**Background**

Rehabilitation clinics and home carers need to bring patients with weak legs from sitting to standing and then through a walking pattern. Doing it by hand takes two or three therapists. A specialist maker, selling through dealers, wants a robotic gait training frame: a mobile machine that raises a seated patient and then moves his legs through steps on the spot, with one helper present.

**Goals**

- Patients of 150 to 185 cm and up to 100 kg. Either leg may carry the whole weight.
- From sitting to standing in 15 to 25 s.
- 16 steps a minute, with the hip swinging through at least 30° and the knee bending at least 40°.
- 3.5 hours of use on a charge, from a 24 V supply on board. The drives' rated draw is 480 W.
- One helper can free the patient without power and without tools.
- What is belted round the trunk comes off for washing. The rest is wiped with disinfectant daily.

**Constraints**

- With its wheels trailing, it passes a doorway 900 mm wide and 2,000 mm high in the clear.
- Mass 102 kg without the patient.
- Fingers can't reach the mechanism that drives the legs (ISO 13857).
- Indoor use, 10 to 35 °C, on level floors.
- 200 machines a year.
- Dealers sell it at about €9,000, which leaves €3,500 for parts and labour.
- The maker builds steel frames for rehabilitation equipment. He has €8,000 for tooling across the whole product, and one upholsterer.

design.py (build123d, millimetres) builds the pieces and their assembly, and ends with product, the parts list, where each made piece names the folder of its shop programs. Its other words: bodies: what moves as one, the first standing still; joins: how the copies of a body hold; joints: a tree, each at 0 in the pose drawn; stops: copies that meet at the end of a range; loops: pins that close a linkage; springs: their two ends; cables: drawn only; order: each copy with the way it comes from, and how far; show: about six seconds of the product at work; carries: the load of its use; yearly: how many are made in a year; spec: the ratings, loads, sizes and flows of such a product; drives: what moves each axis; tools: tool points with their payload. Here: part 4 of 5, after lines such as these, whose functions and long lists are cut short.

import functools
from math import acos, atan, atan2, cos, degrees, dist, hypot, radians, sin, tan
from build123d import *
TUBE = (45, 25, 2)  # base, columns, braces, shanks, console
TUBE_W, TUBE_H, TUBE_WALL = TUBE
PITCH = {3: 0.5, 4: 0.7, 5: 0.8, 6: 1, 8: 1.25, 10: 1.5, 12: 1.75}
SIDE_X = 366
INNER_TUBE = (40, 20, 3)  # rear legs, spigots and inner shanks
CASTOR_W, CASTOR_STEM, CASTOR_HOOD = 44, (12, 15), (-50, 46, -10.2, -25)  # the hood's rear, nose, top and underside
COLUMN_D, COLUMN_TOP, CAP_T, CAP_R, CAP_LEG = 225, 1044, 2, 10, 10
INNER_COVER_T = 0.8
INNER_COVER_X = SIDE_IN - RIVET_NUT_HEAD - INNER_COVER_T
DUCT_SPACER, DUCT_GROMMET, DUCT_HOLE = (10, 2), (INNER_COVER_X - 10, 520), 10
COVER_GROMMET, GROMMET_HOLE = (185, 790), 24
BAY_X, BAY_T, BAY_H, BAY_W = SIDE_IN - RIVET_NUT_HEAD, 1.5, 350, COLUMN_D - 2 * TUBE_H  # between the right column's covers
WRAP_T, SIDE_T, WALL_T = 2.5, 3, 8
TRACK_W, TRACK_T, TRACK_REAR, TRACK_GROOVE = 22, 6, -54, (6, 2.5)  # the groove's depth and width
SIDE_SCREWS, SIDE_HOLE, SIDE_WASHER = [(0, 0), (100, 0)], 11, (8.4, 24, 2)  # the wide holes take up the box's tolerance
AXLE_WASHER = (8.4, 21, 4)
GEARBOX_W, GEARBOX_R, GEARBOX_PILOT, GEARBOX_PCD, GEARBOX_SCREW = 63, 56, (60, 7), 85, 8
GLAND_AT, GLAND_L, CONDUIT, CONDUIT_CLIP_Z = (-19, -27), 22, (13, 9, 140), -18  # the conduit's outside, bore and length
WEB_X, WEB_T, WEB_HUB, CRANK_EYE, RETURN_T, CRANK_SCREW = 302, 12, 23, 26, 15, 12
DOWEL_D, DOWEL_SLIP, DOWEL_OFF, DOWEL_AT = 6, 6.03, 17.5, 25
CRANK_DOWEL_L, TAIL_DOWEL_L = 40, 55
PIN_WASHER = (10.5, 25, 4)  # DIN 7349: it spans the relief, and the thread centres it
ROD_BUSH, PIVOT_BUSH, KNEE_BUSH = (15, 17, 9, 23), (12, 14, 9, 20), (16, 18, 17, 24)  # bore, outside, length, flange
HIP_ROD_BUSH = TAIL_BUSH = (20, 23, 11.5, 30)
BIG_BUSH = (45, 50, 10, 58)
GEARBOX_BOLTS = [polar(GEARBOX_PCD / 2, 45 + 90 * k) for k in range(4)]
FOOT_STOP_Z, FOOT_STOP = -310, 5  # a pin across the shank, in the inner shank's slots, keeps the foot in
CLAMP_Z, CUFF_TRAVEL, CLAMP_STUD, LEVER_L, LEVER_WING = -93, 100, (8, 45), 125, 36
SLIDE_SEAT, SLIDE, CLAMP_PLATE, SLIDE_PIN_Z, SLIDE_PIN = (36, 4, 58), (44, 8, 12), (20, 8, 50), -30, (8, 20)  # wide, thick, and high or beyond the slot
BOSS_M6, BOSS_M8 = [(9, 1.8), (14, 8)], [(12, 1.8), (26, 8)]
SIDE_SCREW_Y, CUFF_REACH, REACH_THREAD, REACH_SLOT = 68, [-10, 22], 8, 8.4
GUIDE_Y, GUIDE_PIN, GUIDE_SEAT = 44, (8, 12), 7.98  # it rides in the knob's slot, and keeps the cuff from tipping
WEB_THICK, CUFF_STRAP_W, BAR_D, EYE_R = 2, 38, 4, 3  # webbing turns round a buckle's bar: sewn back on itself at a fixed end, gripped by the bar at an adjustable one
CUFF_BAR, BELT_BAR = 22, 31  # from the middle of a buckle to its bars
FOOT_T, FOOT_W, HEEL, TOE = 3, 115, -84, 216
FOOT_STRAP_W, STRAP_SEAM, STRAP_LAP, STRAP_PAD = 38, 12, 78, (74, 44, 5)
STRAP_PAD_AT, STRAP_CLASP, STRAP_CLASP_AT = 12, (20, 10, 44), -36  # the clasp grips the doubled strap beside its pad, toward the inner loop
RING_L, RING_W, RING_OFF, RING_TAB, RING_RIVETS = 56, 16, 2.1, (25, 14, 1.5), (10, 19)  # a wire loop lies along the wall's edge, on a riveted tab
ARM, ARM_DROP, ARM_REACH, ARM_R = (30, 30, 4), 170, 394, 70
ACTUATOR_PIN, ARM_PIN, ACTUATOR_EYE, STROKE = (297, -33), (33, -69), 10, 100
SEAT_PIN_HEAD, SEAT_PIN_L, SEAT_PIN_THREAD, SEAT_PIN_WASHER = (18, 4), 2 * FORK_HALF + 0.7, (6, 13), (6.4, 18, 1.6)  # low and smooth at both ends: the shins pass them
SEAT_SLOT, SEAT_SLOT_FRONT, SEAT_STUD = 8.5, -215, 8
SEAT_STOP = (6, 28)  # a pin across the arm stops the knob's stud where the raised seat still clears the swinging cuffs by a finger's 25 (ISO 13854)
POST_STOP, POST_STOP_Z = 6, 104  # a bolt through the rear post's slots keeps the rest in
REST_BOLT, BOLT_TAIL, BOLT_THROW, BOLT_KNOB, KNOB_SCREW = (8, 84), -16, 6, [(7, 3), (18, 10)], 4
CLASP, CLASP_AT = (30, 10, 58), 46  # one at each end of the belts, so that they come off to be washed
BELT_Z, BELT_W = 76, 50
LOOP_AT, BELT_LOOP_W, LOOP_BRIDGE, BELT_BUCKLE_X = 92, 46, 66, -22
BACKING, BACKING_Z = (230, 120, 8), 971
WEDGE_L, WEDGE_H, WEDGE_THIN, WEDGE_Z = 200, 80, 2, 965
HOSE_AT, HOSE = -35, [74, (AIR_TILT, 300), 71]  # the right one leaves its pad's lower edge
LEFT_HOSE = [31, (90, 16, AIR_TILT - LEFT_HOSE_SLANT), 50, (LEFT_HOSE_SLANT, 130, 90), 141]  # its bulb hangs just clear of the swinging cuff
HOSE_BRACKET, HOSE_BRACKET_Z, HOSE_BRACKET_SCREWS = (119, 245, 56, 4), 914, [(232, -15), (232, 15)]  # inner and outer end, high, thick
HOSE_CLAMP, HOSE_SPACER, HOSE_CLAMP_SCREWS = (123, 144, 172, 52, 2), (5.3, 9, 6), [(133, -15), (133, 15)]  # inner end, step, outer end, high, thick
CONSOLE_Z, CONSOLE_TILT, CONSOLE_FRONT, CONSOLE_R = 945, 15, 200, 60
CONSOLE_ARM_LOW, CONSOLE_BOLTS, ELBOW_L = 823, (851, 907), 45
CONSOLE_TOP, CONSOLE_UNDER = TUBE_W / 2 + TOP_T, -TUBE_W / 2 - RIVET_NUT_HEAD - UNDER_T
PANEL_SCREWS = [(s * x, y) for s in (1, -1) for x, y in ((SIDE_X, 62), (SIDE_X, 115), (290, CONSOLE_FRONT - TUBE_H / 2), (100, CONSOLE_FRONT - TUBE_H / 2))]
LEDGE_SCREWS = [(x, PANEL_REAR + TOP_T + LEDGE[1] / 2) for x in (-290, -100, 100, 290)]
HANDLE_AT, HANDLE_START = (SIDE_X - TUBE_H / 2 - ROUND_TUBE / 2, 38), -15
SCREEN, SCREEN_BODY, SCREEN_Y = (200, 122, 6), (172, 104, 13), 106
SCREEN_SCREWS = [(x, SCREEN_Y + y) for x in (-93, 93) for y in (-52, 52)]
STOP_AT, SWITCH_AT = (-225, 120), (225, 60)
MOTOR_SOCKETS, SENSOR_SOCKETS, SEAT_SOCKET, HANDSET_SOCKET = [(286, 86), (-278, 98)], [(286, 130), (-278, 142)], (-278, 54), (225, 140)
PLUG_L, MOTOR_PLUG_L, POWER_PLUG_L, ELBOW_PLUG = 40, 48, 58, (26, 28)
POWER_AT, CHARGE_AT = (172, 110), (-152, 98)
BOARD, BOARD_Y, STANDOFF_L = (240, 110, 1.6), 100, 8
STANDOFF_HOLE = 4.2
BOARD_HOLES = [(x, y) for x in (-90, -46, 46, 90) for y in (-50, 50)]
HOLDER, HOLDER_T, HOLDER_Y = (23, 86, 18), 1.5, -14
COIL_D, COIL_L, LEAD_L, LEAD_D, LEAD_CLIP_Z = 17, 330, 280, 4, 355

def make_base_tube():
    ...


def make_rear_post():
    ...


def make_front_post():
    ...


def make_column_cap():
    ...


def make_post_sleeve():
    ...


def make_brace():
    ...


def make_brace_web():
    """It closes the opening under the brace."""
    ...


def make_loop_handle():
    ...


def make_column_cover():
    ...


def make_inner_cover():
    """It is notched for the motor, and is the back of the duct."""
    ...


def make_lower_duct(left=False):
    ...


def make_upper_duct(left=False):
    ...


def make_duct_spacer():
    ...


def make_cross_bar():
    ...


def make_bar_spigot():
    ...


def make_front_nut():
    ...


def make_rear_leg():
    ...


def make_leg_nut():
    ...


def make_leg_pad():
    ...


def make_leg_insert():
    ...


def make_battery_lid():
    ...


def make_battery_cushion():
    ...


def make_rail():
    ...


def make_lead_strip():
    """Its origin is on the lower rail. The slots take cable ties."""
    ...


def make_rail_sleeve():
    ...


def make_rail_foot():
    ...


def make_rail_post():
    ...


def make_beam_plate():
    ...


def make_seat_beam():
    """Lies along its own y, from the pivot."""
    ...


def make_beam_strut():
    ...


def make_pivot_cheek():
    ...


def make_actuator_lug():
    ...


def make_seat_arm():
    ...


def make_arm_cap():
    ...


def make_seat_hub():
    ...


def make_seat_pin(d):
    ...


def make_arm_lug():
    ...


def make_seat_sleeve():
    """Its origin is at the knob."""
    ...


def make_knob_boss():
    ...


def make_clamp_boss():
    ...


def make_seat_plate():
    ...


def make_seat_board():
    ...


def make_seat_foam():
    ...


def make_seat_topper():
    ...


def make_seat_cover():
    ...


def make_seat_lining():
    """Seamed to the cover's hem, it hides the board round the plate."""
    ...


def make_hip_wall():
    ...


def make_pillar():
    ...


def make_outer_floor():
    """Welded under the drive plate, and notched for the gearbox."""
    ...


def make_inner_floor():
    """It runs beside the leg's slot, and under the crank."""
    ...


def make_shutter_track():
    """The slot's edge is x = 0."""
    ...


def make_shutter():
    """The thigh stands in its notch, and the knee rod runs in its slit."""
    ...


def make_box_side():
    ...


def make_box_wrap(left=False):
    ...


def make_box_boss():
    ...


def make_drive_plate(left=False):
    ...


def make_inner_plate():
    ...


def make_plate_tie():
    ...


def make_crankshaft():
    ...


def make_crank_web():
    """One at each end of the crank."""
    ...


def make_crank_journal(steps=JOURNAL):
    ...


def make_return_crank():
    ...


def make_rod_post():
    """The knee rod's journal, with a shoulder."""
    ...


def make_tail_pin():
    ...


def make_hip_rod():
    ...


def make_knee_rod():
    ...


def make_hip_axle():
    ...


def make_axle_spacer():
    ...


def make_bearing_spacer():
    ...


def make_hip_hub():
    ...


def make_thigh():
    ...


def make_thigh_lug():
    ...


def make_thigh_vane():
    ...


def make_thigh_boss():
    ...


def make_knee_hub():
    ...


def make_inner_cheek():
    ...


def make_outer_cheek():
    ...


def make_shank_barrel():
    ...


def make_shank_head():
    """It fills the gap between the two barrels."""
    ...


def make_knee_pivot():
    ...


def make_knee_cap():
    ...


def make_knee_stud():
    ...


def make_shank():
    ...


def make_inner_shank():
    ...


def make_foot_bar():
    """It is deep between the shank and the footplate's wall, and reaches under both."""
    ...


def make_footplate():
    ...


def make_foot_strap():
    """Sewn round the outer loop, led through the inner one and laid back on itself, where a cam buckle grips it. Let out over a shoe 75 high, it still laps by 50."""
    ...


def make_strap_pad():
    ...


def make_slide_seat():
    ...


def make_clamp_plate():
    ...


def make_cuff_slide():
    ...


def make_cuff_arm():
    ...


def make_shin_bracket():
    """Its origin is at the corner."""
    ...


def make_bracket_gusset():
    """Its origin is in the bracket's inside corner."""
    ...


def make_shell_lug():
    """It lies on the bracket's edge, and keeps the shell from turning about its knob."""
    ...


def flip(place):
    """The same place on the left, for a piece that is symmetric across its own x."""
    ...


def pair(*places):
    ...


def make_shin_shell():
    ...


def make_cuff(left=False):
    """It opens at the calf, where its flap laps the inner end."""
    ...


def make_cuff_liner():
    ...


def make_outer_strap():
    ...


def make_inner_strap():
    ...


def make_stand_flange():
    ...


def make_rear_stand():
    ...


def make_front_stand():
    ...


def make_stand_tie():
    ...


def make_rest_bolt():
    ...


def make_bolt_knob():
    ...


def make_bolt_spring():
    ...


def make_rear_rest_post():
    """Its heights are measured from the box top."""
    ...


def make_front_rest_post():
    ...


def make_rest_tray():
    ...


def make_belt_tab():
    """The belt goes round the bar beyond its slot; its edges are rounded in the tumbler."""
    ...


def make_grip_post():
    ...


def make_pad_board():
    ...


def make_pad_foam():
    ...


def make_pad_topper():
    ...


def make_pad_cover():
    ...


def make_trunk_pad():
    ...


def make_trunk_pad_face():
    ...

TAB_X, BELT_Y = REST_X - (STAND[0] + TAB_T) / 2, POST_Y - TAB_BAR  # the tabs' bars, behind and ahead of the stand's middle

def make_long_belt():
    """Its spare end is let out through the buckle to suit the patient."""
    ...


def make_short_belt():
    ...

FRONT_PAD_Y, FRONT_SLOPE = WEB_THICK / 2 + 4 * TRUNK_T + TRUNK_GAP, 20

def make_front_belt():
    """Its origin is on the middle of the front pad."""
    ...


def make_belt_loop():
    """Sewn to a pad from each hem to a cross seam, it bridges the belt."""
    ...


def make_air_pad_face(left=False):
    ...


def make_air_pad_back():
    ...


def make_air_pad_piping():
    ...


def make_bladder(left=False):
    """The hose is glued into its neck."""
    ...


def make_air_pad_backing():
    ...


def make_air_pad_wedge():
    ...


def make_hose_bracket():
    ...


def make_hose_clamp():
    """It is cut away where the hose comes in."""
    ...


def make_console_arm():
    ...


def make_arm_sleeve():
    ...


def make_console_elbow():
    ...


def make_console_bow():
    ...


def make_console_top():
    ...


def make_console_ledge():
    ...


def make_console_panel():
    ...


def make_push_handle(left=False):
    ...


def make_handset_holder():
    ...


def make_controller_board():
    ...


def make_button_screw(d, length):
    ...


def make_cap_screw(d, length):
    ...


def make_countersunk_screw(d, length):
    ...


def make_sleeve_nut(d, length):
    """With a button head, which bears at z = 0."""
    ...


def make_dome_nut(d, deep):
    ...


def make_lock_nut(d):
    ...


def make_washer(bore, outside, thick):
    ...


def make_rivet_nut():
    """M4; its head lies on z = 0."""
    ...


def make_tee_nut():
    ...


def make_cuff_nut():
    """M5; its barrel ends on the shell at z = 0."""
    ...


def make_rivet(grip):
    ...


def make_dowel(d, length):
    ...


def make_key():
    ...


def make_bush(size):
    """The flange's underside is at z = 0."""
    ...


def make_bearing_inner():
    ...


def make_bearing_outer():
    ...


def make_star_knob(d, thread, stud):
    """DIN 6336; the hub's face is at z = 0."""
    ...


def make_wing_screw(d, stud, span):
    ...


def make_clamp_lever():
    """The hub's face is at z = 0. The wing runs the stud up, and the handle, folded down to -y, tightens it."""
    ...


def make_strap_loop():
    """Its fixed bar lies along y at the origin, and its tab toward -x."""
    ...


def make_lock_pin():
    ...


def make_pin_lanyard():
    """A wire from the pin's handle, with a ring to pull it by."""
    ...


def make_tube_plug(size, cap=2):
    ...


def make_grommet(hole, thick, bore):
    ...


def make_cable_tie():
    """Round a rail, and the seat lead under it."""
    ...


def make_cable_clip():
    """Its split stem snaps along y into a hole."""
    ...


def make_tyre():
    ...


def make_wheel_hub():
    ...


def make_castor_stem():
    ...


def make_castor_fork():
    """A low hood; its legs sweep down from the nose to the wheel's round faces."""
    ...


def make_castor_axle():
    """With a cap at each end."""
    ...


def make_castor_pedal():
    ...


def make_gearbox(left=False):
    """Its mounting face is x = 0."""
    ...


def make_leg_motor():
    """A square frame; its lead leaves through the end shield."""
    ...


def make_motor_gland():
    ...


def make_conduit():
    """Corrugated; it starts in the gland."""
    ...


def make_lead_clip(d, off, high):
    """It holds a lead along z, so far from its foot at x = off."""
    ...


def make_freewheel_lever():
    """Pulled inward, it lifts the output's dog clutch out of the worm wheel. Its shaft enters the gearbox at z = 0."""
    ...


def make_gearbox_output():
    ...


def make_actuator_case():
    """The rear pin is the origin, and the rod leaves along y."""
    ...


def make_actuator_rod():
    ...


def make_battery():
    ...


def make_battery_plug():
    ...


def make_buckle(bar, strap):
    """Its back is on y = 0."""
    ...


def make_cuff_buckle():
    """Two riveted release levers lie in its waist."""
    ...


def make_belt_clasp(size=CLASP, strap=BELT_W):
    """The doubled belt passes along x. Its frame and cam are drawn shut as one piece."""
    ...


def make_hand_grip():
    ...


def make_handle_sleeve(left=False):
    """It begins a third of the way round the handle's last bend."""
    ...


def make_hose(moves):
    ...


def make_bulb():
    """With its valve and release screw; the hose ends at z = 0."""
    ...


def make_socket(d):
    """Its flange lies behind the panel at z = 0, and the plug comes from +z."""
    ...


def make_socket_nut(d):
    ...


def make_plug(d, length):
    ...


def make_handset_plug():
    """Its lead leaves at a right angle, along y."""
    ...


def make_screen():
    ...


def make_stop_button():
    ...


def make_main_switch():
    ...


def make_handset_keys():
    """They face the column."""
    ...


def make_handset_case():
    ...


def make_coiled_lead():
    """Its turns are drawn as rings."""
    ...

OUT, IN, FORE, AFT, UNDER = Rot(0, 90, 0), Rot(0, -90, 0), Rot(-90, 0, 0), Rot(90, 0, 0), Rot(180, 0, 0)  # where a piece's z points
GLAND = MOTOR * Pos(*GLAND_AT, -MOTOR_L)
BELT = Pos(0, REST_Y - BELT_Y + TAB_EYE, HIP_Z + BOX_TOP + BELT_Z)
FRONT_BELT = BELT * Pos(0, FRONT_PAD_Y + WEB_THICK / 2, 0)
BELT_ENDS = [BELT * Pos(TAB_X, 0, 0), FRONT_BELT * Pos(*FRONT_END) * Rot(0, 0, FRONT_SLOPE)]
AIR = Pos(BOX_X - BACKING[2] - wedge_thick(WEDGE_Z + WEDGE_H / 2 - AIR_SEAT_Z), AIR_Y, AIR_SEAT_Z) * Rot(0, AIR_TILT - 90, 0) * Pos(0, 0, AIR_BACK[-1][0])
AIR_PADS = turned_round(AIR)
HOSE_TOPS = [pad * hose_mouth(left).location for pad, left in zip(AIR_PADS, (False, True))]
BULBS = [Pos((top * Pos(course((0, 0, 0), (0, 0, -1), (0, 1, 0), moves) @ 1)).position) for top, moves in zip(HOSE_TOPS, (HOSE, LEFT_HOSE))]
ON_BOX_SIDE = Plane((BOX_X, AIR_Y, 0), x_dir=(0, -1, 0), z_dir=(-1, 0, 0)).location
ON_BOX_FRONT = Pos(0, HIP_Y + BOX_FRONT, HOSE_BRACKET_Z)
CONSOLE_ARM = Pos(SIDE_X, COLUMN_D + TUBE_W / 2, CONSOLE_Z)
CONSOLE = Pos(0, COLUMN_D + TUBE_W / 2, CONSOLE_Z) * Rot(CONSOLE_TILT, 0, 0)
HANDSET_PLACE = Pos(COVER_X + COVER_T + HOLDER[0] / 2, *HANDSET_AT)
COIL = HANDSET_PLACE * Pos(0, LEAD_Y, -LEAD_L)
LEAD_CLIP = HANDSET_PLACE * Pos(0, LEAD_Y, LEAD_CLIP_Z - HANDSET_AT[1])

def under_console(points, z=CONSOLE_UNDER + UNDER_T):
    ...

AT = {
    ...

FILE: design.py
    "Belt loop": [BELT * p * Rot(0, over, 0) * Pos(LOOP_AT, 0, 0) for p in (Pos(0, WEB_THICK / 2, 0), Pos(0, FRONT_PAD_Y, 0) * Rot(0, 0, 180)) for over in (0, 180)],
    "Long belt": BELT_ENDS[:1],
    "Short belt": [BELT * Pos(-TAB_X, 0, 0) * Rot(0, 180, 0)],
    "Front belt": [FRONT_BELT],
    "Belt clasp": pair(*[p * Pos(-CLASP_AT, -WEB_THICK / 2, 0) for p in BELT_ENDS]),
    "Belt buckle": [BELT * Pos(BELT_BUCKLE_X, WEB_THICK / 2, 0)],
    "Air pad backing": pair(ON_BOX_SIDE * Pos(0, BACKING_Z, 0)),
    "Air pad wedge": pair(ON_BOX_SIDE * Pos(0, WEDGE_Z, BACKING[2])),
    "Air pad back": pair(AIR * UNDER),
    "Right air pad face": AIR_PADS[:1],
    "Left air pad face": AIR_PADS[1:],
    "Air pad piping": AIR_PADS,
    "Right bladder": AIR_PADS[:1],
    "Left bladder": AIR_PADS[1:],
    "Right hose": HOSE_TOPS[:1],
    "Left hose": HOSE_TOPS[1:],
    "Bulb": BULBS,
    "Hose bracket": [ON_BOX_FRONT],
    "Bracket nut": [ON_BOX_FRONT * Pos(-x, BOSS_M6[0][1] - WRAP_T, z) * AFT for x, z in HOSE_BRACKET_SCREWS],
    "Bracket screw": [ON_BOX_FRONT * Pos(-x, HOSE_BRACKET[3], z) * FORE for x, z in HOSE_BRACKET_SCREWS],
    "Hose spacer": [ON_BOX_FRONT * Pos(-x, 0, z) * AFT for x, z in HOSE_CLAMP_SCREWS],
    "Hose clamp": [ON_BOX_FRONT * Pos(0, -HOSE_SPACER[2], 0)],
    "Hose clamp screw": [ON_BOX_FRONT * Pos(-x, -HOSE_SPACER[2] - HOSE_CLAMP[4], z) * AFT for x, z in HOSE_CLAMP_SCREWS],
    # Console
    "Console arm": pair(CONSOLE_ARM),
    "Console elbow": pair(CONSOLE * Pos(SIDE_X, 0, 0)),
    "Console bow": [CONSOLE],
    "Console top": [CONSOLE * Pos(0, 0, TUBE_W / 2)],
    "Console ledge": [CONSOLE * Pos(0, 0, -TUBE_W / 2)],
    "Right push handle": [CONSOLE * Pos(*HANDLE_AT, HANDLE_START)],
    "Left push handle": [flip(CONSOLE * Pos(*HANDLE_AT, HANDLE_START))],
    "Right handle sleeve": [CONSOLE * Pos(*HANDLE_AT, HANDLE_START)],
    "Left handle sleeve": [flip(CONSOLE * Pos(*HANDLE_AT, HANDLE_START))],
    "Console arm cap": pair(CONSOLE_ARM * Pos(0, 0, CONSOLE_ARM_LOW - CONSOLE_Z) * Rot(0, 180, 0)),
    "Arm sleeve": pair(*[Pos(SIDE_X, COLUMN_D, z) * FORE for z in CONSOLE_BOLTS]),
    "Console bolt": pair(*[Pos(SIDE_X, COLUMN_D + TUBE_W, z) * FORE for z in CONSOLE_BOLTS]),
    "Console nut": pair(*[Pos(SIDE_X, COLUMN_D - TUBE_H, z) * AFT for z in CONSOLE_BOLTS]),
    "Console panel": [CONSOLE * Pos(0, 0, CONSOLE_UNDER)],
    "Panel nut": under_console(PANEL_SCREWS + LEDGE_SCREWS, -TUBE_W / 2),
    "Panel screw": under_console(PANEL_SCREWS + LEDGE_SCREWS, CONSOLE_UNDER),
    "Standoff": [CONSOLE * Pos(x, y + BOARD_Y, CONSOLE_UNDER) for x, y in BOARD_HOLES],
    "Controller board": [CONSOLE * Pos(0, BOARD_Y, CONSOLE_UNDER + STANDOFF_L)],
    "Board screw": [CONSOLE * Pos(x, y + BOARD_Y, CONSOLE_UNDER + STANDOFF_L + BOARD[2]) for x, y in BOARD_HOLES],
    "Socket": under_console(SENSOR_SOCKETS),
    "Socket nut": under_console(SENSOR_SOCKETS, CONSOLE_UNDER),
    "Motor socket": under_console(MOTOR_SOCKETS),
    "Motor socket nut": under_console(MOTOR_SOCKETS, CONSOLE_UNDER),
    "Seat socket": under_console([SEAT_SOCKET]),
    "Seat socket nut": under_console([SEAT_SOCKET], CONSOLE_UNDER),
    "Handset socket": under_console([HANDSET_SOCKET]),
    "Handset socket nut": under_console([HANDSET_SOCKET], CONSOLE_UNDER),
    "Power socket": under_console([POWER_AT]),
    "Power socket nut": under_console([POWER_AT], CONSOLE_UNDER),
    "Charge socket": under_console([CHARGE_AT]),
    "Charge socket nut": under_console([CHARGE_AT], CONSOLE_UNDER),
    "Plug": under_console(SENSOR_SOCKETS),
    "Motor plug": under_console(MOTOR_SOCKETS),
    "Seat plug": under_console([SEAT_SOCKET]),
    "Handset plug": under_console([HANDSET_SOCKET]),
    "Power plug": under_console([POWER_AT]),
    "Screen": [CONSOLE * Pos(0, SCREEN_Y, CONSOLE_TOP)],
    "Screen screw": under_console(SCREEN_SCREWS, TUBE_W / 2),
    "Stop button": [CONSOLE * Pos(*STOP_AT, CONSOLE_TOP)],
    "Stop button nut": under_console([STOP_AT], TUBE_W / 2),
    "Main switch": [CONSOLE * Pos(*SWITCH_AT, CONSOLE_TOP)],
    "Handset holder": [HANDSET_PLACE * Pos(0, HOLDER_Y, -HOLDER_T)],
    "Handset case": [HANDSET_PLACE],
    "Handset keys": [HANDSET_PLACE],
    "Coiled lead": [COIL],
    "Lead clip": [LEAD_CLIP * Rot(0, 0, 180)],
}


def placed(name, piece):
    return [place * piece for place in AT[name]]


if __name__ == "__main__":
    assembly = Compound(children=[
        *placed("Base tube", make_base_tube()),  # Base tube
        *placed("Base plug", make_tube_plug(TUBE)),  # Base plug
        *placed("Front nut", make_front_nut()),  # Front nut
        *placed("Rear post", make_rear_post()),  # Rear post
        *placed("Front post", make_front_post()),  # Front post
        *placed("Column cap", make_column_cap()),  # Column cap
        *placed("Post sleeve", make_post_sleeve()),  # Post sleeve
        *placed("Brace", make_brace()),  # Brace
        *placed("Brace web", make_brace_web()),  # Brace web
        *placed("Loop handle", make_loop_handle()),  # Loop handle
        *placed("Hip wall", make_hip_wall()),  # Hip wall
        *placed("Pillar", make_pillar()),  # Pillar
        *placed("Outer floor", make_outer_floor()),  # Outer floor
        *placed("Outer track", make_shutter_track()),  # Outer track
        *placed("Outer track rivet", make_rivet(WRAP_T + TRACK_T)),  # Outer track rivet
        *placed("Battery lid", make_battery_lid()),  # Battery lid
        *placed("Cover nut", make_rivet_nut()),  # Cover nut
        *placed("Column cover", make_column_cover()),  # Column cover
        *placed("Cover screw", make_button_screw(4, 12)),  # Cover screw
        *placed("Inner cover", make_inner_cover()),  # Inner cover
        *placed("Inner cover screw", make_button_screw(4, 12)),  # Inner cover screw
        *placed("Cover grommet", make_grommet(GROMMET_HOLE, INNER_COVER_T, 19)),  # Cover grommet
        *placed("Right lower duct", make_lower_duct()),  # Right lower duct
        *placed("Left lower duct", make_lower_duct(left=True)),  # Left lower duct
        *placed("Right upper duct", make_upper_duct()),  # Right upper duct
        *placed("Left upper duct", make_upper_duct(left=True)),  # Left upper duct
        *placed("Duct spacer", make_duct_spacer()),  # Duct spacer
        *placed("Duct screw", make_button_screw(4, 40)),  # Duct screw
        *placed("Duct grommet", make_grommet(DUCT_HOLE, INNER_COVER_T, 6)),  # Duct grommet
        *placed("Cross bar", make_cross_bar()),  # Cross bar
        *placed("Bar spigot", make_bar_spigot()),  # Bar spigot
        *placed("Spigot insert", make_leg_insert()),  # Spigot insert
        *placed("Bar screw", make_button_screw(5, 12)),  # Bar screw
        *placed("Rear leg", make_rear_leg()),  # Rear leg
        *placed("Leg nut", make_leg_nut()),  # Leg nut
        *placed("Leg plug", make_tube_plug(INNER_TUBE)),  # Leg plug
        *placed("Leg pad", make_leg_pad()),  # Leg pad
        *placed("Leg insert", make_leg_insert()),  # Leg insert
        *placed("Leg screw", make_button_screw(5, 12)),  # Leg screw
        *placed("Castor stem", make_castor_stem()),  # Castor stem
        *placed("Castor fork", make_castor_fork()),  # Castor fork
        *placed("Castor pedal", make_castor_pedal()),  # Castor pedal
        *placed("Castor axle", make_castor_axle()),  # Castor axle
        *placed("Castor hub", make_wheel_hub()),  # Castor hub
        *placed("Castor tyre", make_tyre()),  # Castor tyre
        *placed("Front stem", make_castor_stem()),  # Front stem
        *placed("Front fork", make_castor_fork()),  # Front fork
        *placed("Front axle", make_castor_axle()),  # Front axle
        *placed("Front hub", make_wheel_hub()),  # Front hub
        *placed("Front tyre", make_tyre()),  # Front tyre
        *placed("Battery", make_battery()),  # Battery
        *placed("Battery plug", make_battery_plug()),  # Battery plug
        *placed("Cable clip", make_cable_clip()),  # Cable clip
        *placed("Battery cushion", make_battery_cushion()),  # Battery cushion
        *placed("Battery grommet", make_grommet(12, BAY_T, 7)),  # Battery grommet
        *placed("Rail", make_rail()),  # Rail
        *placed("Rail foot", make_rail_foot()),  # Rail foot
        *placed("Rail post", make_rail_post()),  # Rail post
        *placed("Rail sleeve", make_rail_sleeve()),  # Rail sleeve
        *placed("Rail bolt", make_button_screw(8, 40)),  # Rail bolt
        *placed("Rail nut", make_dome_nut(8, 13)),  # Rail nut
        *placed("Cable tie", make_cable_tie()),  # Cable tie
        *placed("Lead strip", make_lead_strip()),  # Lead strip
        *placed("Strip nut", make_rivet_nut()),  # Strip nut
        *placed("Strip screw", make_button_screw(4, 12)),  # Strip screw
        *placed("Beam plate", make_beam_plate()),  # Beam plate
        *placed("Seat beam", make_seat_beam()),  # Seat beam
        *placed("Beam strut", make_beam_strut()),  # Beam strut
        *placed("Pivot cheek", make_pivot_cheek()),  # Pivot cheek
        *placed("Actuator lug", make_actuator_lug()),  # Actuator lug
        *placed("Beam bolt", make_button_screw(6, 45)),  # Beam bolt
        *placed("Beam nut", make_dome_nut(6, 7.2)),  # Beam nut
        *placed("Seat arm", make_seat_arm()),  # Seat arm
        *placed("Seat hub", make_seat_hub()),  # Seat hub
        *placed("Arm cap", make_arm_cap()),  # Arm cap
        *placed("Arm lug", make_arm_lug()),  # Arm lug
        *placed("Arm plug", make_tube_plug(ARM)),  # Arm plug
        *placed("Seat stop", make_dowel(*SEAT_STOP)),  # Seat stop
        *placed("Seat bush", make_bush(PIVOT_BUSH)),  # Seat bush
        *placed("Seat pivot", make_seat_pin(PIVOT_BUSH[0])),  # Seat pivot
        *placed("Pivot washer", make_washer(*SEAT_PIN_WASHER)),  # Pivot washer
        *placed("Pivot screw", make_button_screw(6, 12)),  # Pivot screw
        *placed("Actuator case", make_actuator_case()),  # Actuator case
        *placed("Actuator rod", make_actuator_rod()),  # Actuator rod
        *placed("Actuator pin", make_seat_pin(ACTUATOR_EYE)),  # Actuator pin
        *placed("Actuator washer", make_washer(*SEAT_PIN_WASHER)),  # Actuator washer
        *placed("Actuator screw", make_button_screw(6, 12)),  # Actuator screw
        *placed("Seat sleeve", make_seat_sleeve()),  # Seat sleeve
        *placed("Knob boss", make_knob_boss()),  # Knob boss
        *placed("Seat knob", make_star_knob(50, SEAT_STUD, 40)),  # Seat knob
        *placed("Seat plate", make_seat_plate()),  # Seat plate
        *placed("Seat board", make_seat_board()),  # Seat board
        *placed("Seat lining", make_seat_lining()),  # Seat lining
        *placed("Seat foam", make_seat_foam()),  # Seat foam
        *placed("Seat topper", make_seat_topper()),  # Seat topper
        *placed("Seat cover", make_seat_cover()),  # Seat cover
        *placed("Seat tee nut", make_tee_nut()),  # Seat tee nut
        *placed("Seat screw", make_button_screw(6, 16)),  # Seat screw
        *placed("Right box wrap", make_box_wrap()),  # Right box wrap
        *placed("Left box wrap", make_box_wrap(left=True)),  # Left box wrap
        *placed("Box side", make_box_side()),  # Box side
        *placed("Inner floor", make_inner_floor()),  # Inner floor
        *placed("Inner track", make_shutter_track()),  # Inner track
        *placed("Inner track rivet", make_rivet(WRAP_T + TRACK_T)),  # Inner track rivet
        *placed("Shutter", make_shutter()),  # Shutter
        *placed("Box boss", make_box_boss()),  # Box boss
        *placed("Box screw", make_button_screw(5, 16)),  # Box screw
        *placed("Right drive plate", make_drive_plate()),  # Right drive plate
        *placed("Left drive plate", make_drive_plate(left=True)),  # Left drive plate
        *placed("Plate screw", make_countersunk_screw(8, 25)),  # Plate screw
        *placed("Inner plate", make_inner_plate()),  # Inner plate
        *placed("Plate tie", make_plate_tie()),  # Plate tie
        *placed("Tie screw", make_cap_screw(10, 25)),  # Tie screw
        *placed("Tail bush", make_bush(TAIL_BUSH)),  # Tail bush
        *placed("Right gearbox", make_gearbox()),  # Right gearbox
        *placed("Left gearbox", make_gearbox(left=True)),  # Left gearbox
        *placed("Leg motor", make_leg_motor()),  # Leg motor
        *placed("Motor gland", make_motor_gland()),  # Motor gland
        *placed("Conduit", make_conduit()),  # Conduit
        *placed("Conduit clip", make_lead_clip(CONDUIT[0], INNER_COVER_X - GLAND.position.X, 20)),  # Conduit clip
        *placed("Gearbox output", make_gearbox_output()),  # Gearbox output
        *placed("Freewheel lever", make_freewheel_lever()),  # Freewheel lever
        *placed("Gearbox screw", make_countersunk_screw(GEARBOX_SCREW, 20)),  # Gearbox screw
        *placed("Crankshaft", make_crankshaft()),  # Crankshaft
        *placed("Crank web", make_crank_web()),  # Crank web
        *placed("Key", make_key()),  # Key
        *placed("Shaft washer", make_washer(6.4, 32, 2)),  # Shaft washer
        *placed("Shaft screw", make_button_screw(6, 12)),  # Shaft screw
        *placed("Crank journal", make_crank_journal()),  # Crank journal
        *placed("Crank dowel", make_dowel(DOWEL_D, CRANK_DOWEL_L)),  # Crank dowel
        *placed("Return crank", make_return_crank()),  # Return crank
        *placed("Rod post", make_rod_post()),  # Rod post
        *placed("Crank screw", make_countersunk_screw(CRANK_SCREW, 40)),  # Crank screw
        *placed("Tail web", make_crank_web()),  # Tail web
        *placed("Tail pin", make_tail_pin()),  # Tail pin
        *placed("Tail dowel", make_dowel(DOWEL_D, TAIL_DOWEL_L)),  # Tail dowel
        *placed("Tail screw", make_countersunk_screw(CRANK_SCREW, 55)),  # Tail screw
        *placed("Hip rod", make_hip_rod()),  # Hip rod
        *placed("Big end bush", make_bush(BIG_BUSH)),  # Big end bush
        *placed("Small end bush", make_bush(HIP_ROD_BUSH)),  # Small end bush
        *placed("Thigh washer", make_washer(*PIN_WASHER)),  # Thigh washer
        *placed("Thigh nut", make_lock_nut(10)),  # Thigh nut
        *placed("Knee rod", make_knee_rod()),  # Knee rod
        *placed("Knee rod bush", make_bush(ROD_BUSH)),  # Knee rod bush
        *placed("Hip axle", make_hip_axle()),  # Hip axle
        *placed("Axle washer", make_washer(*AXLE_WASHER)),  # Axle washer
        *placed("Axle screw", make_button_screw(8, 20)),  # Axle screw
        *placed("Axle spacer", make_axle_spacer()),  # Axle spacer
        *placed("Bearing spacer", make_bearing_spacer()),  # Bearing spacer
        *placed("Side washer", make_washer(*SIDE_WASHER)),  # Side washer
        *placed("Axle end screw", make_button_screw(8, 16)),  # Axle end screw
        *placed("Bearing inner", make_bearing_inner()),  # Bearing inner
        *placed("Bearing outer", make_bearing_outer()),  # Bearing outer
        *placed("Thigh", make_thigh()),  # Thigh
        *placed("Hip hub", make_hip_hub()),  # Hip hub

        *placed("Thigh lug", make_thigh_lug()),  # Thigh lug
        *placed("Thigh boss", make_thigh_boss()),  # Thigh boss
        *placed("Thigh vane", make_thigh_vane()),  # Thigh vane
        *placed("Knee hub", make_knee_hub()),  # Knee hub
        *placed("Knee bush", make_bush(KNEE_BUSH)),  # Knee bush
        *placed("Shank", make_shank()),  # Shank
        *placed("Shank barrel", make_shank_barrel()),  # Shank barrel
        *placed("Shank head", make_shank_head()),  # Shank head
        *placed("Shank plug", make_tube_plug(TUBE, 4)),  # Shank plug
        *placed("Shank sleeve", make_post_sleeve()),  # Shank sleeve
        *placed("Slide seat", make_slide_seat()),  # Slide seat
        *placed("Foot stop", make_dowel(FOOT_STOP, TUBE_W)),  # Foot stop
        *placed("Inner cheek", make_inner_cheek()),  # Inner cheek
        *placed("Outer cheek", make_outer_cheek()),  # Outer cheek
        *placed("Knee stud", make_knee_stud()),  # Knee stud
        *placed("Stud washer", make_washer(*PIN_WASHER)),  # Stud washer
        *placed("Stud nut", make_dome_nut(10, 15)),  # Stud nut
        *placed("Cheek bolt", make_button_screw(8, 60)),  # Cheek bolt
        *placed("Cheek nut", make_sleeve_nut(8, 16)),  # Cheek nut
        *placed("Knee pivot", make_knee_pivot()),  # Knee pivot
        *placed("Knee cap", make_knee_cap()),  # Knee cap
        *placed("Knee screw", make_button_screw(8, 16)),  # Knee screw
        *placed("Inner shank", make_inner_shank()),  # Inner shank
        *placed("Foot bar", make_foot_bar()),  # Foot bar
        *placed("Footplate", make_footplate()),  # Footplate
        *placed("Foot strap", make_foot_strap()),  # Foot strap
        *placed("Strap pad", make_strap_pad()),  # Strap pad
        *placed("Strap clasp", make_belt_clasp(STRAP_CLASP, FOOT_STRAP_W)),  # Strap clasp
        *placed("Strap loop", make_strap_loop()),  # Strap loop
        *placed("Loop rivet", make_rivet(FOOT_T + RING_TAB[2])),  # Loop rivet
        *placed("Lock pin", make_lock_pin()),  # Lock pin
        *placed("Pin lanyard", make_pin_lanyard()),  # Pin lanyard
        *placed("Cuff slide", make_cuff_slide()),  # Cuff slide
        *placed("Clamp plate", make_clamp_plate()),  # Clamp plate
        *placed("Slide pin", make_dowel(*SLIDE_PIN)),  # Slide pin
        *placed("Cuff arm", make_cuff_arm()),  # Cuff arm
        *placed("Clamp lever", make_clamp_lever()),  # Clamp lever
        *placed("Shin bracket", make_shin_bracket()),  # Shin bracket
        *placed("Bracket gusset", make_bracket_gusset()),  # Bracket gusset
        *placed("Guide pin", make_dowel(*GUIDE_PIN)),  # Guide pin
        *placed("Reach knob", make_wing_screw(REACH_THREAD, 14, 40)),  # Reach knob
        *placed("Wing screw", make_wing_screw(6, 12, 32)),  # Wing screw
        *placed("Shin shell", make_shin_shell()),  # Shin shell
        *placed("Shell boss", make_clamp_boss()),  # Shell boss
        *placed("Shell lug", make_shell_lug()),  # Shell lug
        *placed("Right cuff", make_cuff()),  # Right cuff
        *placed("Left cuff", make_cuff(left=True)),  # Left cuff
        *placed("Cuff liner", make_cuff_liner()),  # Cuff liner
        *placed("Cuff nut", make_cuff_nut()),  # Cuff nut
        *placed("Cuff screw", make_button_screw(5, 8)),  # Cuff screw
        *placed("Outer strap", make_outer_strap()),  # Outer strap
        *placed("Inner strap", make_inner_strap()),  # Inner strap
        *placed("Cuff buckle", make_cuff_buckle()),  # Cuff buckle
        *placed("Stand flange", make_stand_flange()),  # Stand flange
        *placed("Rear stand", make_rear_stand()),  # Rear stand
        *placed("Front stand", make_front_stand()),  # Front stand
        *placed("Stand tie", make_stand_tie()),  # Stand tie
        *placed("Rest bolt", make_rest_bolt()),  # Rest bolt
        *placed("Bolt spring", make_bolt_spring()),  # Bolt spring
        *placed("Bolt knob", make_bolt_knob()),  # Bolt knob
        *placed("Knob screw", make_button_screw(KNOB_SCREW, 20)),  # Knob screw
        *placed("Post stop", make_button_screw(POST_STOP, 40)),  # Post stop
        *placed("Post stop nut", make_lock_nut(POST_STOP)),  # Post stop nut
        *placed("Stand nut", make_clamp_boss()),  # Stand nut
        *placed("Stand screw", make_button_screw(6, 12)),  # Stand screw
        *placed("Rear rest post", make_rear_rest_post()),  # Rear rest post
        *placed("Front rest post", make_front_rest_post()),  # Front rest post
        *placed("Rest tray", make_rest_tray()),  # Rest tray
        *placed("Belt tab", make_belt_tab()),  # Belt tab
        *placed("Grip post", make_grip_post()),  # Grip post
        *placed("Hand grip", make_hand_grip()),  # Hand grip
        *placed("Pad board", make_pad_board()),  # Pad board
        *placed("Pad foam", make_pad_foam()),  # Pad foam
        *placed("Pad topper", make_pad_topper()),  # Pad topper
        *placed("Pad cover", make_pad_cover()),  # Pad cover
        *placed("Pad tee nut", make_tee_nut()),  # Pad tee nut
        *placed("Pad screw", make_button_screw(6, 12)),  # Pad screw
        *placed("Trunk pad", make_trunk_pad()),  # Trunk pad
        *placed("Trunk pad face", make_trunk_pad_face()),  # Trunk pad face
        *placed("Belt loop", make_belt_loop()),  # Belt loop
        *placed("Long belt", make_long_belt()),  # Long belt
        *placed("Short belt", make_short_belt()),  # Short belt
        *placed("Front belt", make_front_belt()),  # Front belt
        *placed("Belt buckle", make_buckle(BELT_BAR, BELT_W)),  # Belt buckle
        *placed("Air pad backing", make_air_pad_backing()),  # Air pad backing
        *placed("Belt clasp", make_belt_clasp()),  # Belt clasp
        *placed("Air pad wedge", make_air_pad_wedge()),  # Air pad wedge
        *placed("Air pad back", make_air_pad_back()),  # Air pad back
        *placed("Right air pad face", make_air_pad_face()),  # Right air pad face
        *placed("Left air pad face", make_air_pad_face(left=True)),  # Left air pad face
        *placed("Air pad piping", make_air_pad_piping()),  # Air pad piping
        *placed("Right bladder", make_bladder()),  # Right bladder
        *placed("Left bladder", make_bladder(left=True)),  # Left bladder
        *placed("Right hose", make_hose(HOSE)),  # Right hose
        *placed("Left hose", make_hose(LEFT_HOSE)),  # Left hose
        *placed("Bulb", make_bulb()),  # Bulb
        *placed("Hose bracket", make_hose_bracket()),  # Hose bracket
        *placed("Bracket nut", make_clamp_boss()),  # Bracket nut
        *placed("Bracket screw", make_button_screw(6, 12)),  # Bracket screw
        *placed("Hose spacer", make_washer(*HOSE_SPACER)),  # Hose spacer
        *placed("Hose clamp", make_hose_clamp()),  # Hose clamp
        *placed("Hose clamp screw", make_button_screw(5, 12)),  # Hose clamp screw
        *placed("Console arm", make_console_arm()),  # Console arm
        *placed("Console elbow", make_console_elbow()),  # Console elbow
        *placed("Console bow", make_console_bow()),  # Console bow
        *placed("Console top", make_console_top()),  # Console top
        *placed("Console ledge", make_console_ledge()),  # Console ledge
        *placed("Right push handle", make_push_handle()),  # Right push handle
        *placed("Left push handle", make_push_handle(left=True)),  # Left push handle
        *placed("Right handle sleeve", make_handle_sleeve()),  # Right handle sleeve
        *placed("Left handle sleeve", make_handle_sleeve(left=True)),  # Left handle sleeve
        *placed("Console arm cap", make_tube_plug((TUBE_H, TUBE_W, TUBE_WALL), 25)),  # Console arm cap
        *placed("Arm sleeve", make_arm_sleeve()),  # Arm sleeve
        *placed("Console bolt", make_button_screw(8, 80)),  # Console bolt
        *placed("Console nut", make_lock_nut(8)),  # Console nut
        *placed("Console panel", make_console_panel()),  # Console panel
        *placed("Panel nut", make_rivet_nut()),  # Panel nut
        *placed("Panel screw", make_button_screw(4, 12)),  # Panel screw
        *placed("Standoff", make_washer(3, STANDOFF_HOLE, STANDOFF_L)),  # Standoff
        *placed("Controller board", make_controller_board()),  # Controller board
        *placed("Board screw", make_button_screw(3, 6)),  # Board screw
        *placed("Socket", make_socket(16)),  # Socket
        *placed("Socket nut", make_socket_nut(16)),  # Socket nut
        *placed("Motor socket", make_socket(20)),  # Motor socket
        *placed("Motor socket nut", make_socket_nut(20)),  # Motor socket nut
        *placed("Seat socket", make_socket(16)),  # Seat socket
        *placed("Seat socket nut", make_socket_nut(16)),  # Seat socket nut
        *placed("Handset socket", make_socket(16)),  # Handset socket
        *placed("Handset socket nut", make_socket_nut(16)),  # Handset socket nut
        *placed("Power socket", make_socket(21)),  # Power socket
        *placed("Power socket nut", make_socket_nut(21)),  # Power socket nut
        *placed("Charge socket", make_socket(12)),  # Charge socket
        *placed("Charge socket nut", make_socket_nut(12)),  # Charge socket nut
        *placed("Plug", make_plug(16, PLUG_L)),  # Plug
        *placed("Motor plug", make_plug(20, MOTOR_PLUG_L)),  # Motor plug
        *placed("Seat plug", make_plug(16, PLUG_L)),  # Seat plug
        *placed("Handset plug", make_handset_plug()),  # Handset plug
        *placed("Power plug", make_plug(21, POWER_PLUG_L)),  # Power plug
        *placed("Screen", make_screen()),  # Screen
        *placed("Screen screw", make_button_screw(3, 6)),  # Screen screw
        *placed("Stop button", make_stop_button()),  # Stop button
        *placed("Stop button nut", make_socket_nut(22)),  # Stop button nut
        *placed("Main switch", make_main_switch()),  # Main switch
        *placed("Handset holder", make_handset_holder()),  # Handset holder
        *placed("Handset case", make_handset_case()),  # Handset case
        *placed("Handset keys", make_handset_keys()),  # Handset keys
        *placed("Coiled lead", make_coiled_lead()),  # Coiled lead
        *placed("Lead clip", make_lead_clip(LEAD_D, HOLDER[0] / 2, 16)),  # Lead clip
    ])


STEEL, WHITE, BLACK, ZINC, BLACKENED = "mild steel S235", "white paint", "black paint", "zinc steel", "blackened steel"
STRONG = "structural steel S355"  # cranks, pins, the plates that carry them, thighs, rear legs, rail feet and the seat arm
CAP_NUT, RIVET_NUT = "self-locking cap nut M8, DIN 986", "blind rivet nut M4, reduced head, sheet 0.5-3, steel"
FRONT_CASTOR_NAME = "swivel castor 75 x 32, steel fork in a plastic shroud, polyurethane tyre, ball bearings, M12 x 15 stem, 125 kg"
CASTOR_NAME = f"{FRONT_CASTOR_NAME}, total brake"
ACTUATOR_NAME = "medical linear actuator 24 V 4 A, 6000 N, 5 mm/s, stroke 100, self-locking, with manual lowering, end switches and potentiometer"
GEAR_MOTOR = "worm gear motor 24 V 180 W 10 A, size 50 gearbox, 5:1 helical and 60:1 self-locking worm, 10 rpm, 70 N m, hollow shaft 25, Hall encoder with home switch, freewheel lever"
GX20, GX12, SP21 = "GX20 panel socket, 4 pins, 10 A each", "GX12 charging socket, 2 pins, 5 A", "SP21 panel socket, 2 pins, 30 A"
GX16 = {pins: f"GX16 panel socket, {pins} pins, 5 A each" for pins in (3, 5, 6)}
HEAVY_WASHER = "heavy washer M10, DIN 7349"
STOP_NAME = "emergency stop button 22 mm, 30 mm head, twist release, 2 NC, short block"
PIN_NAME = "ball lock pin 6 x 25 with L handle and lanyard"
HANDSET_NAME = "handset with ten keys and coiled lead, 5 V"


def made(folder, material, finish, **more):
    return {"folder": folder, "material": material, "finish": finish, **more}


def bought(name, material, finish, grams, *threads, **more):
    return {"bought": name, "material": material, "finish": finish, "grams": grams, **({"threads": list(threads)} if threads else {}), **more}


def male(d, start, end, pitch=None, at=(0, 0)):
    return {"male": True, "d": d, "pitch": pitch or PITCH[d], "from": [*at, start], "to": [*at, end]}


def female(d, start, end, pitch=None, at=(0, 0)):
    return {**male(d, start, end, pitch, at), "male": False}


def gearbox_threads(side):
    return [{"male": False, "d": GEARBOX_SCREW, "pitch": PITCH[GEARBOX_SCREW], "from": [0, *p], "to": [14 * side, *p]} for p in GEARBOX_BOLTS]


PIECES = {
    # Side frames and base
    "Base tube": made("base_tube", STEEL, WHITE),
    "Base plug": bought("tube plug 45 x 25", "LDPE", "white plastic", 5),
    "Front nut": made("front_nut", STEEL, WHITE),
    "Rear post": made("rear_post", STEEL, WHITE),
    "Front post": made("front_post", STEEL, WHITE),
    "Column cap": made("column_cap", STEEL, WHITE),
    "Post sleeve": made("post_sleeve", STEEL, WHITE),
    "Brace": made("brace", STEEL, WHITE),
    "Brace web": made("brace_web", STEEL, WHITE),
    "Loop handle": made("loop_handle", STEEL, WHITE),
    "Hip wall": made("hip_wall", STEEL, WHITE),
    "Pillar": made("pillar", STEEL, WHITE),
    "Outer floor": made("outer_floor", STEEL, WHITE),
    "Outer track": made("shutter_track", "acetal (POM)", "white plastic"),
    "Outer track rivet": {"bought": "RIVET 4x8.5"},
    "Battery lid": made("battery_lid", STEEL, WHITE),
    "Cover nut": bought(RIVET_NUT, "zinc steel", ZINC, 1.1, female(4, -5.5, -10)),
    "Column cover": made("column_cover", STEEL, WHITE),
    "Cover screw": {"bought": "ISO7380 M4x12", "finish": ZINC},
    "Inner cover": made("inner_cover", STEEL, WHITE),
    "Inner cover screw": {"bought": "ISO7380 M4x12", "finish": ZINC},
    "Cover grommet": bought("slit rubber grommet 24 x 19", "rubber", "black rubber", 2),
    "Right lower duct": made("right_lower_duct", STEEL, WHITE),
    "Left lower duct": made("left_lower_duct", STEEL, WHITE),
    "Right upper duct": made("right_upper_duct", STEEL, WHITE),
    "Left upper duct": made("left_upper_duct", STEEL, WHITE),
    "Duct spacer": made("duct_spacer", STEEL, WHITE),
    "Duct screw": {"bought": "ISO7380 M4x40", "finish": WHITE},
    "Duct grommet": bought("slit rubber grommet 10 x 6", "rubber", "black rubber", 1),
    "Cross bar": made("cross_bar", STEEL, WHITE),
    "Bar spigot": made("bar_spigot", STEEL, WHITE),
    "Spigot insert": made("leg_insert", STEEL, WHITE),
    "Bar screw": {"bought": "ISO7380 M5x12", "finish": ZINC},
    "Rear leg": made("rear_leg", STRONG, WHITE),
    "Leg nut": made("leg_nut", STEEL, WHITE),
    "Leg plug": bought("tube plug 40 x 20", "LDPE", "white plastic", 4),
    "Leg pad": made("leg_pad", STEEL, WHITE),
    "Leg insert": made("leg_insert", STEEL, WHITE),
    "Leg screw": {"bought": "ISO7380 M5x12", "finish": ZINC},
    "Castor stem": bought(CASTOR_NAME, "zinc steel", ZINC, 90, male(CASTOR_STEM[0], 0, CASTOR_STEM[1])),
    "Castor fork": bought(CASTOR_NAME, "steel and PA6", "white plastic", 330),
    "Castor pedal": bought(CASTOR_NAME, "PA6", "grey plastic", 20),
    "Castor axle": bought(CASTOR_NAME, "steel", "dark grey plastic", 25),
    "Castor hub": bought(CASTOR_NAME, "PA6", "white plastic", 90),
    "Castor tyre": bought(CASTOR_NAME, "TPU", "dark grey rubber", 75),
    "Front stem": bought(FRONT_CASTOR_NAME, "zinc steel", ZINC, 90, male(CASTOR_STEM[0], 0, CASTOR_STEM[1])),
    "Front fork": bought(FRONT_CASTOR_NAME, "steel and PA6", "white plastic", 290),
    "Front axle": bought(FRONT_CASTOR_NAME, "steel", "dark grey plastic", 25),
    "Front hub": bought(FRONT_CASTOR_NAME, "PA6", "white plastic", 90),
    "Front tyre": bought(FRONT_CASTOR_NAME, "TPU", "dark grey rubber", 75),
    "Battery": bought("lithium battery pack 24 V 20 Ah with protection board, thermistor and 35 A fuse", "lithium cells", "blue plastic", 3400),
    "Battery plug": bought("XT60 keyed cable plug, 2 contacts, 30 A", "PA6", "yellow plastic", 4),
    "Cable clip": bought("push-mount cable tie for a 7 mm hole", "PA6", "black plastic", 1, flexible=True),
    "Battery cushion": made("battery_cushion", "foam", "black foam"),
    "Battery grommet": bought("slit rubber grommet 12 x 7", "rubber", "black rubber", 1),
    # Front rails and seat beam
    "Rail": made("rail", STEEL, WHITE),
    "Rail foot": made("rail_foot", STRONG, WHITE),
    "Rail post": made("rail_post", STEEL, WHITE),
    "Rail sleeve": made("rail_sleeve", STEEL, WHITE),
    "Rail bolt": {"bought": "ISO7380 M8x40", "finish": ZINC},
    "Rail nut": bought(CAP_NUT, "steel", WHITE, 11, female(8, 0, 13)),
    "Cable tie": bought("cable tie 3.6 x 200", "PA6", "black plastic", 1, flexible=True),
    "Lead strip": made("lead_strip", STEEL, "dark grey paint"),
    "Strip nut": bought(RIVET_NUT, "zinc steel", ZINC, 1.1, female(4, -5.5, -10)),
    "Strip screw": {"bought": "ISO7380 M4x12", "finish": ZINC},
    "Beam plate": made("beam_plate", STEEL, WHITE),
    "Seat beam": made("seat_beam", STEEL, WHITE),
    "Beam strut": made("beam_strut", STEEL, WHITE),
    "Pivot cheek": made("pivot_cheek", STEEL, WHITE),
    "Actuator lug": made("actuator_lug", STEEL, WHITE),
    "Beam bolt": {"bought": "ISO7380 M6x45", "finish": ZINC},
    "Beam nut": {"bought": "DIN1587 M6", "finish": WHITE},
    # Seat
    "Seat arm": made("seat_arm", STRONG, WHITE),
    "Seat hub": made("seat_hub", STEEL, WHITE),
    "Arm cap": made("arm_cap", STEEL, WHITE),
    "Arm lug": made("arm_lug", STEEL, WHITE),
    "Arm plug": bought("tube plug 30 x 30", "LDPE", "black plastic", 4),
    "Seat stop": {"bought": "ISO2338 6x28"},
    "Seat bush": bought("flanged composite bush 12 x 14 x 9, flange 20", "mild steel strip with sintered bronze and PTFE lining", "tin-plated steel", 4),
    "Seat pivot": made("seat_pivot", "alloy steel 42CrMo4", ZINC),
    "Pivot washer": bought("large washer M6, ISO 7093", "zinc steel", ZINC, 2.8),
    "Pivot screw": {"bought": "ISO7380 M6x12", "finish": ZINC},
    "Actuator case": bought(ACTUATOR_NAME, "aluminium, steel and PA6", "black plastic", 1700),
    "Actuator rod": bought(ACTUATOR_NAME, "stainless steel", "chrome", 350),
    "Actuator pin": made("actuator_pin", "alloy steel 42CrMo4", ZINC),
    "Actuator washer": bought("large washer M6, ISO 7093", "zinc steel", ZINC, 2.8),
    "Actuator screw": {"bought": "ISO7380 M6x12", "finish": ZINC},
    "Seat sleeve": made("seat_sleeve", STEEL, WHITE),
    "Knob boss": made("knob_boss", STEEL, WHITE),
    "Seat knob": bought("lobe knob 50, M8x40 stud", "PA6 on a steel stud", "black plastic", 55, male(8, 0, -40)),
    "Seat plate": made("seat_plate", STEEL, WHITE),
    "Seat board": made("seat_board", "plywood", "plywood"),
    "Seat lining": made("seat_lining", "leather", "#2b2830 leather"),  # wipe-clean vinyl leathercloth
    "Seat foam": made("seat_foam", "foam", "grey foam"),
    "Seat topper": made("seat_topper", "foam", "grey foam"),
    "Seat cover": made("seat_cover", "leather", "#2b2830 leather"),  # wipe-clean vinyl leathercloth
    "Seat tee nut": bought("tee nut M6 x 9, four prongs, steel", "mild steel", ZINC, 3.8, female(6, -7.7, 1.3)),
    "Seat screw": {"bought": "ISO7380 M6x16", "finish": ZINC},
    # Hip boxes and leg drives
    "Right box wrap": made("right_box_wrap", STEEL, WHITE),
    "Left box wrap": made("left_box_wrap", STEEL, WHITE),
    "Box side": made("box_side", STEEL, WHITE),
    "Inner floor": made("inner_floor", STEEL, WHITE),
    "Inner track": made("shutter_track", "acetal (POM)", "white plastic"),
    "Inner track rivet": {"bought": "RIVET 4x8.5"},
    "Shutter": made("shutter", "stainless steel 304", "stainless steel"),
    "Box boss": made("box_boss", STEEL, WHITE),
    "Box screw": {"bought": "ISO7380 M5x16", "finish": ZINC},
    "Right drive plate": made("right_drive_plate", STRONG, WHITE),
    "Left drive plate": made("left_drive_plate", STRONG, WHITE),
    "Plate screw": {"bought": "ISO10642 M8x25"},
    "Inner plate": made("inner_plate", STEEL, ZINC),
    "Plate tie": made("plate_tie", STEEL, ZINC),
    "Tie screw": {"bought": "ISO4762 M10x25"},
    "Tail bush": bought("flanged composite bush 20 x 23 x 11.5, flange 30", "mild steel strip with sintered bronze and PTFE lining", "tin-plated steel", 12),
    "Right gearbox": bought(GEAR_MOTOR, "aluminium, steel and bronze", "aluminium", 3200, *gearbox_threads(1)),
    "Left gearbox": bought(GEAR_MOTOR, "aluminium, steel and bronze", "aluminium", 3200, *gearbox_threads(-1)),
    "Leg motor": bought(GEAR_MOTOR, "steel and copper", "black paint", 2500),
    "Motor gland": bought(GEAR_MOTOR, "brass, nickel plated", "nickel", 20),
    "Conduit": bought(GEAR_MOTOR, "PA6", "#55565a plastic", 8),
    "Conduit clip": bought("self-adhesive stand-off clip for 13 mm conduit", "PA6", "white plastic", 8),
    "Gearbox output": bought(GEAR_MOTOR, "steel and bronze", "steel", 200),
    "Freewheel lever": bought(GEAR_MOTOR, "PA6 on a steel shaft", "black plastic", 35),
    "Gearbox screw": {"bought": "ISO10642 M8x20"},
    "Crankshaft": made("crankshaft", STRONG, BLACKENED),
    "Crank web": made("crank_web", STRONG, BLACKENED),
    "Key": bought("parallel key DIN 6885 A 8 x 7 x 32", "steel C45", "steel", 14),
    "Shaft washer": bought("large washer 6.4 x 32 x 2", "zinc steel", ZINC, 12),
    "Shaft screw": {"bought": "ISO7380 M6x12", "finish": ZINC},
    "Crank journal": made("crank_journal", "steel C45", "steel"),
    "Crank dowel": {"bought": "ISO2338 6x40"},
    "Return crank": made("return_crank", STRONG, BLACKENED),
    "Rod post": made("rod_post", "steel C45", "steel"),
    "Crank screw": {"bought": "ISO10642 M12x40"},
    "Tail web": made("crank_web", STRONG, BLACKENED),
    "Tail pin": made("tail_pin", STRONG, BLACKENED),
    "Tail dowel": {"bought": "ISO2338 6x55"},
    "Tail screw": {"bought": "ISO10642 M12x55"},
    "Hip rod": made("hip_rod", STEEL, ZINC),
    "Big end bush": bought("flanged polymer bush 45 x 50 x 10, flange 58, 80 MPa", "fibre-filled PA6 with solid lubricant", "dark grey plastic", 8),
    "Small end bush": bought("flanged composite bush 20 x 23 x 11.5, flange 30", "mild steel strip with sintered bronze and PTFE lining", "tin-plated steel", 12),
    "Thigh washer": bought(HEAVY_WASHER, "zinc steel", ZINC, 13),
    "Thigh nut": {"bought": "ISO7040 M10"},
    "Knee rod": made("knee_rod", STEEL, WHITE),
    "Knee rod bush": bought("flanged composite bush 15 x 17 x 9, flange 23", "mild steel strip with sintered bronze and PTFE lining", "tin-plated steel", 5),
    "Hip axle": made("hip_axle", "steel C45", ZINC),
    "Axle washer": bought("heavy washer M8, DIN 7349", "zinc steel", ZINC, 9),
    "Axle screw": {"bought": "ISO7380 M8x20"},
    "Axle spacer": made("axle_spacer", STEEL, ZINC),
    "Bearing spacer": made("bearing_spacer", STEEL, ZINC),
    "Side washer": bought("large washer M8, ISO 7093", "zinc steel", ZINC, 6),
    "Axle end screw": {"bought": "ISO7380 M8x16", "finish": ZINC},
    "Bearing inner": {"bought": "BEARING 6205"},
    "Bearing outer": {"bought": "BEARING 6205"},
    # Thighs, shanks and feet
    "Thigh": made("thigh", STRONG, WHITE),
    "Hip hub": made("hip_hub", STEEL, WHITE),
    "Thigh lug": made("thigh_lug", STRONG, WHITE),
    "Thigh boss": made("thigh_boss", STRONG, WHITE),
    "Thigh vane": made("thigh_vane", STEEL, WHITE),
    "Knee hub": made("knee_hub", STEEL, WHITE),
    "Knee bush": bought("flanged composite bush 16 x 18 x 17, flange 24", "mild steel strip with sintered bronze and PTFE lining", "tin-plated steel", 8),
    "Shank": made("shank", STEEL, WHITE),
    "Shank barrel": made("shank_barrel", STRONG, WHITE),
    "Shank head": made("shank_head", STEEL, WHITE),
    "Shank plug": bought("tube plug 45 x 25, 4 high", "LDPE", "black plastic", 7),
    "Shank sleeve": made("post_sleeve", STEEL, WHITE),
    "Slide seat": made("slide_seat", STEEL, WHITE),
    "Foot stop": {"bought": "ISO2338 5x45"},
    "Inner cheek": made("inner_cheek", STRONG, WHITE),
    "Outer cheek": made("outer_cheek", STEEL, WHITE),
    "Knee stud": made("knee_stud", STRONG, WHITE),
    "Stud washer": bought(HEAVY_WASHER, "zinc steel", ZINC, 13),
    "Stud nut": bought("self-locking cap nut M10, DIN 986", "steel", WHITE, 20, female(10, 0, 15)),
    "Cheek bolt": {"bought": "ISO7380 M8x60", "finish": ZINC},
    "Cheek nut": bought("sleeve nut M8 x 16 with button head, sleeve 10", "steel", WHITE, 8, female(8, -16, -2)),
    "Knee pivot": made("knee_pivot", "alloy steel 42CrMo4", BLACKENED),
    "Knee cap": made("knee_cap", STEEL, WHITE),
    "Knee screw": {"bought": "ISO7380 M8x16", "finish": WHITE},
    "Inner shank": made("inner_shank", STEEL, WHITE),
    "Foot bar": made("foot_bar", STRONG, WHITE),
    "Footplate": made("footplate", STEEL, WHITE),
    "Foot strap": made("foot_strap", "fabric", "#1c1c1e plastic"),  # coated webbing
    "Strap pad": made("strap_pad", "leather", "#18181a leather"),  # vinyl leathercloth
    "Strap clasp": bought("cam buckle 38, a clip for webbing", "zinc", "black paint", 25),
    "Strap loop": bought("strap loop 38 on an anchor tab, wire 4", "steel", BLACKENED, 15),
    "Loop rivet": {"bought": "RIVET 4x4.5"},
    "Lock pin": bought(PIN_NAME, "stainless steel", "black plastic", 22),
    "Pin lanyard": bought(PIN_NAME, "stainless steel", "stainless steel", 3),
    # Shin cuffs
    "Cuff slide": made("cuff_slide", STRONG, WHITE),
    "Clamp plate": made("clamp_plate", STEEL, ZINC),
    "Slide pin": {"bought": "ISO2338 8x20"},
    "Cuff arm": made("cuff_arm", STEEL, WHITE),
    "Clamp lever": bought("clamping lever M8 x 45 with a wing, handle 125", "zinc on a steel stud", "black paint", 120, male(CLAMP_STUD[0], 0, -CLAMP_STUD[1])),
    "Shin bracket": made("shin_bracket", STEEL, WHITE),
    "Bracket gusset": made("bracket_gusset", STEEL, WHITE),
    "Guide pin": {"bought": "ISO2338 8x12"},
    "Reach knob": bought("wing knob 40, M8 x 14", "PA6 on a steel stud", "black plastic", 20, male(8, 0, -14)),
    "Wing screw": bought("wing knob M6 x 12", "PA6 on a steel stud", "black plastic", 9, male(6, 0, -12)),
    "Shin shell": made("shin_shell", STEEL, WHITE),
    "Shell boss": made("clamp_boss", STEEL, WHITE),
    "Shell lug": made("shell_lug", STEEL, WHITE),
    "Right cuff": made("right_cuff", "leather", "#18181a leather"),  # vinyl leathercloth
    "Left cuff": made("left_cuff", "leather", "#18181a leather"),  # vinyl leathercloth
    "Cuff liner": made("cuff_liner", "fabric", "#222224 leather"),  # padded, with a face of vinyl leathercloth
    "Cuff nut": bought("tee nut M5 x 6, flange 18, steel", "mild steel", ZINC, 2.4, female(5, -6, 0)),
    "Cuff screw": {"bought": "ISO7380 M5x8", "finish": ZINC},
    "Outer strap": made("outer_strap", "fabric", "#1c1c1e plastic"),  # coated webbing
    "Inner strap": made("inner_strap", "fabric", "#1c1c1e plastic"),  # coated webbing
    "Cuff buckle": bought("side release buckle 38", "acetal", "black plastic", 16),
    # Forearm rests, trunk belt and air pads
    "Stand flange": made("stand_flange", STEEL, WHITE),
    "Rear stand": made("rear_stand", STEEL, WHITE),
    "Front stand": made("front_stand", STEEL, WHITE),
    "Stand tie": made("stand_tie", STEEL, WHITE),
    "Rest bolt": made("rest_bolt", "steel C45", ZINC),
    "Bolt spring": made("bolt_spring", "spring steel", "steel"),
    "Bolt knob": made("bolt_knob", STEEL, BLACKENED),
    "Knob screw": {"bought": "ISO7380 M4x20", "finish": ZINC},
    "Post stop": {"bought": "ISO7380 M6x40", "finish": ZINC},
    "Post stop nut": {"bought": "ISO7040 M6"},
    "Stand nut": made("clamp_boss", STEEL, WHITE),
    "Stand screw": {"bought": "ISO7380 M6x12", "finish": ZINC},
    "Rear rest post": made("rear_rest_post", STEEL, WHITE),
    "Front rest post": made("front_rest_post", STEEL, WHITE),
    "Rest tray": made("rest_tray", STEEL, WHITE),
    "Belt tab": made("belt_tab", STEEL, WHITE),
    "Grip post": made("grip_post", STEEL, WHITE),
    "Hand grip": bought("foam rubber hand grip 22 x 66", "rubber", "black rubber", 20),
    "Pad board": made("pad_board", "plywood", "plywood"),
    "Pad foam": made("pad_foam", "foam", "grey foam"),
    "Pad topper": made("pad_topper", "foam", "grey foam"),
    "Pad cover": made("pad_cover", "leather", "#2b2830 leather"),  # wipe-clean vinyl leathercloth
    "Pad tee nut": bought("tee nut M6 x 9, four prongs, steel", "mild steel", ZINC, 3.8, female(6, -7.7, 1.3)),
    "Pad screw": {"bought": "ISO7380 M6x12", "finish": ZINC},
    "Trunk pad": made("trunk_pad", "fabric", "black fabric"),
    "Trunk pad face": made("trunk_pad_face", "fabric", "black fabric"),
    "Belt loop": made("belt_loop", "fabric", "#1c1c1e fabric"),
    "Long belt": made("long_belt", "fabric", "#1c1c1e fabric"),
    "Short belt": made("short_belt", "fabric", "#1c1c1e fabric"),
    "Front belt": made("front_belt", "fabric", "#1c1c1e fabric"),
    "Belt buckle": bought("side release buckle 50, adjustable at both ends", "acetal", "black plastic", 30),
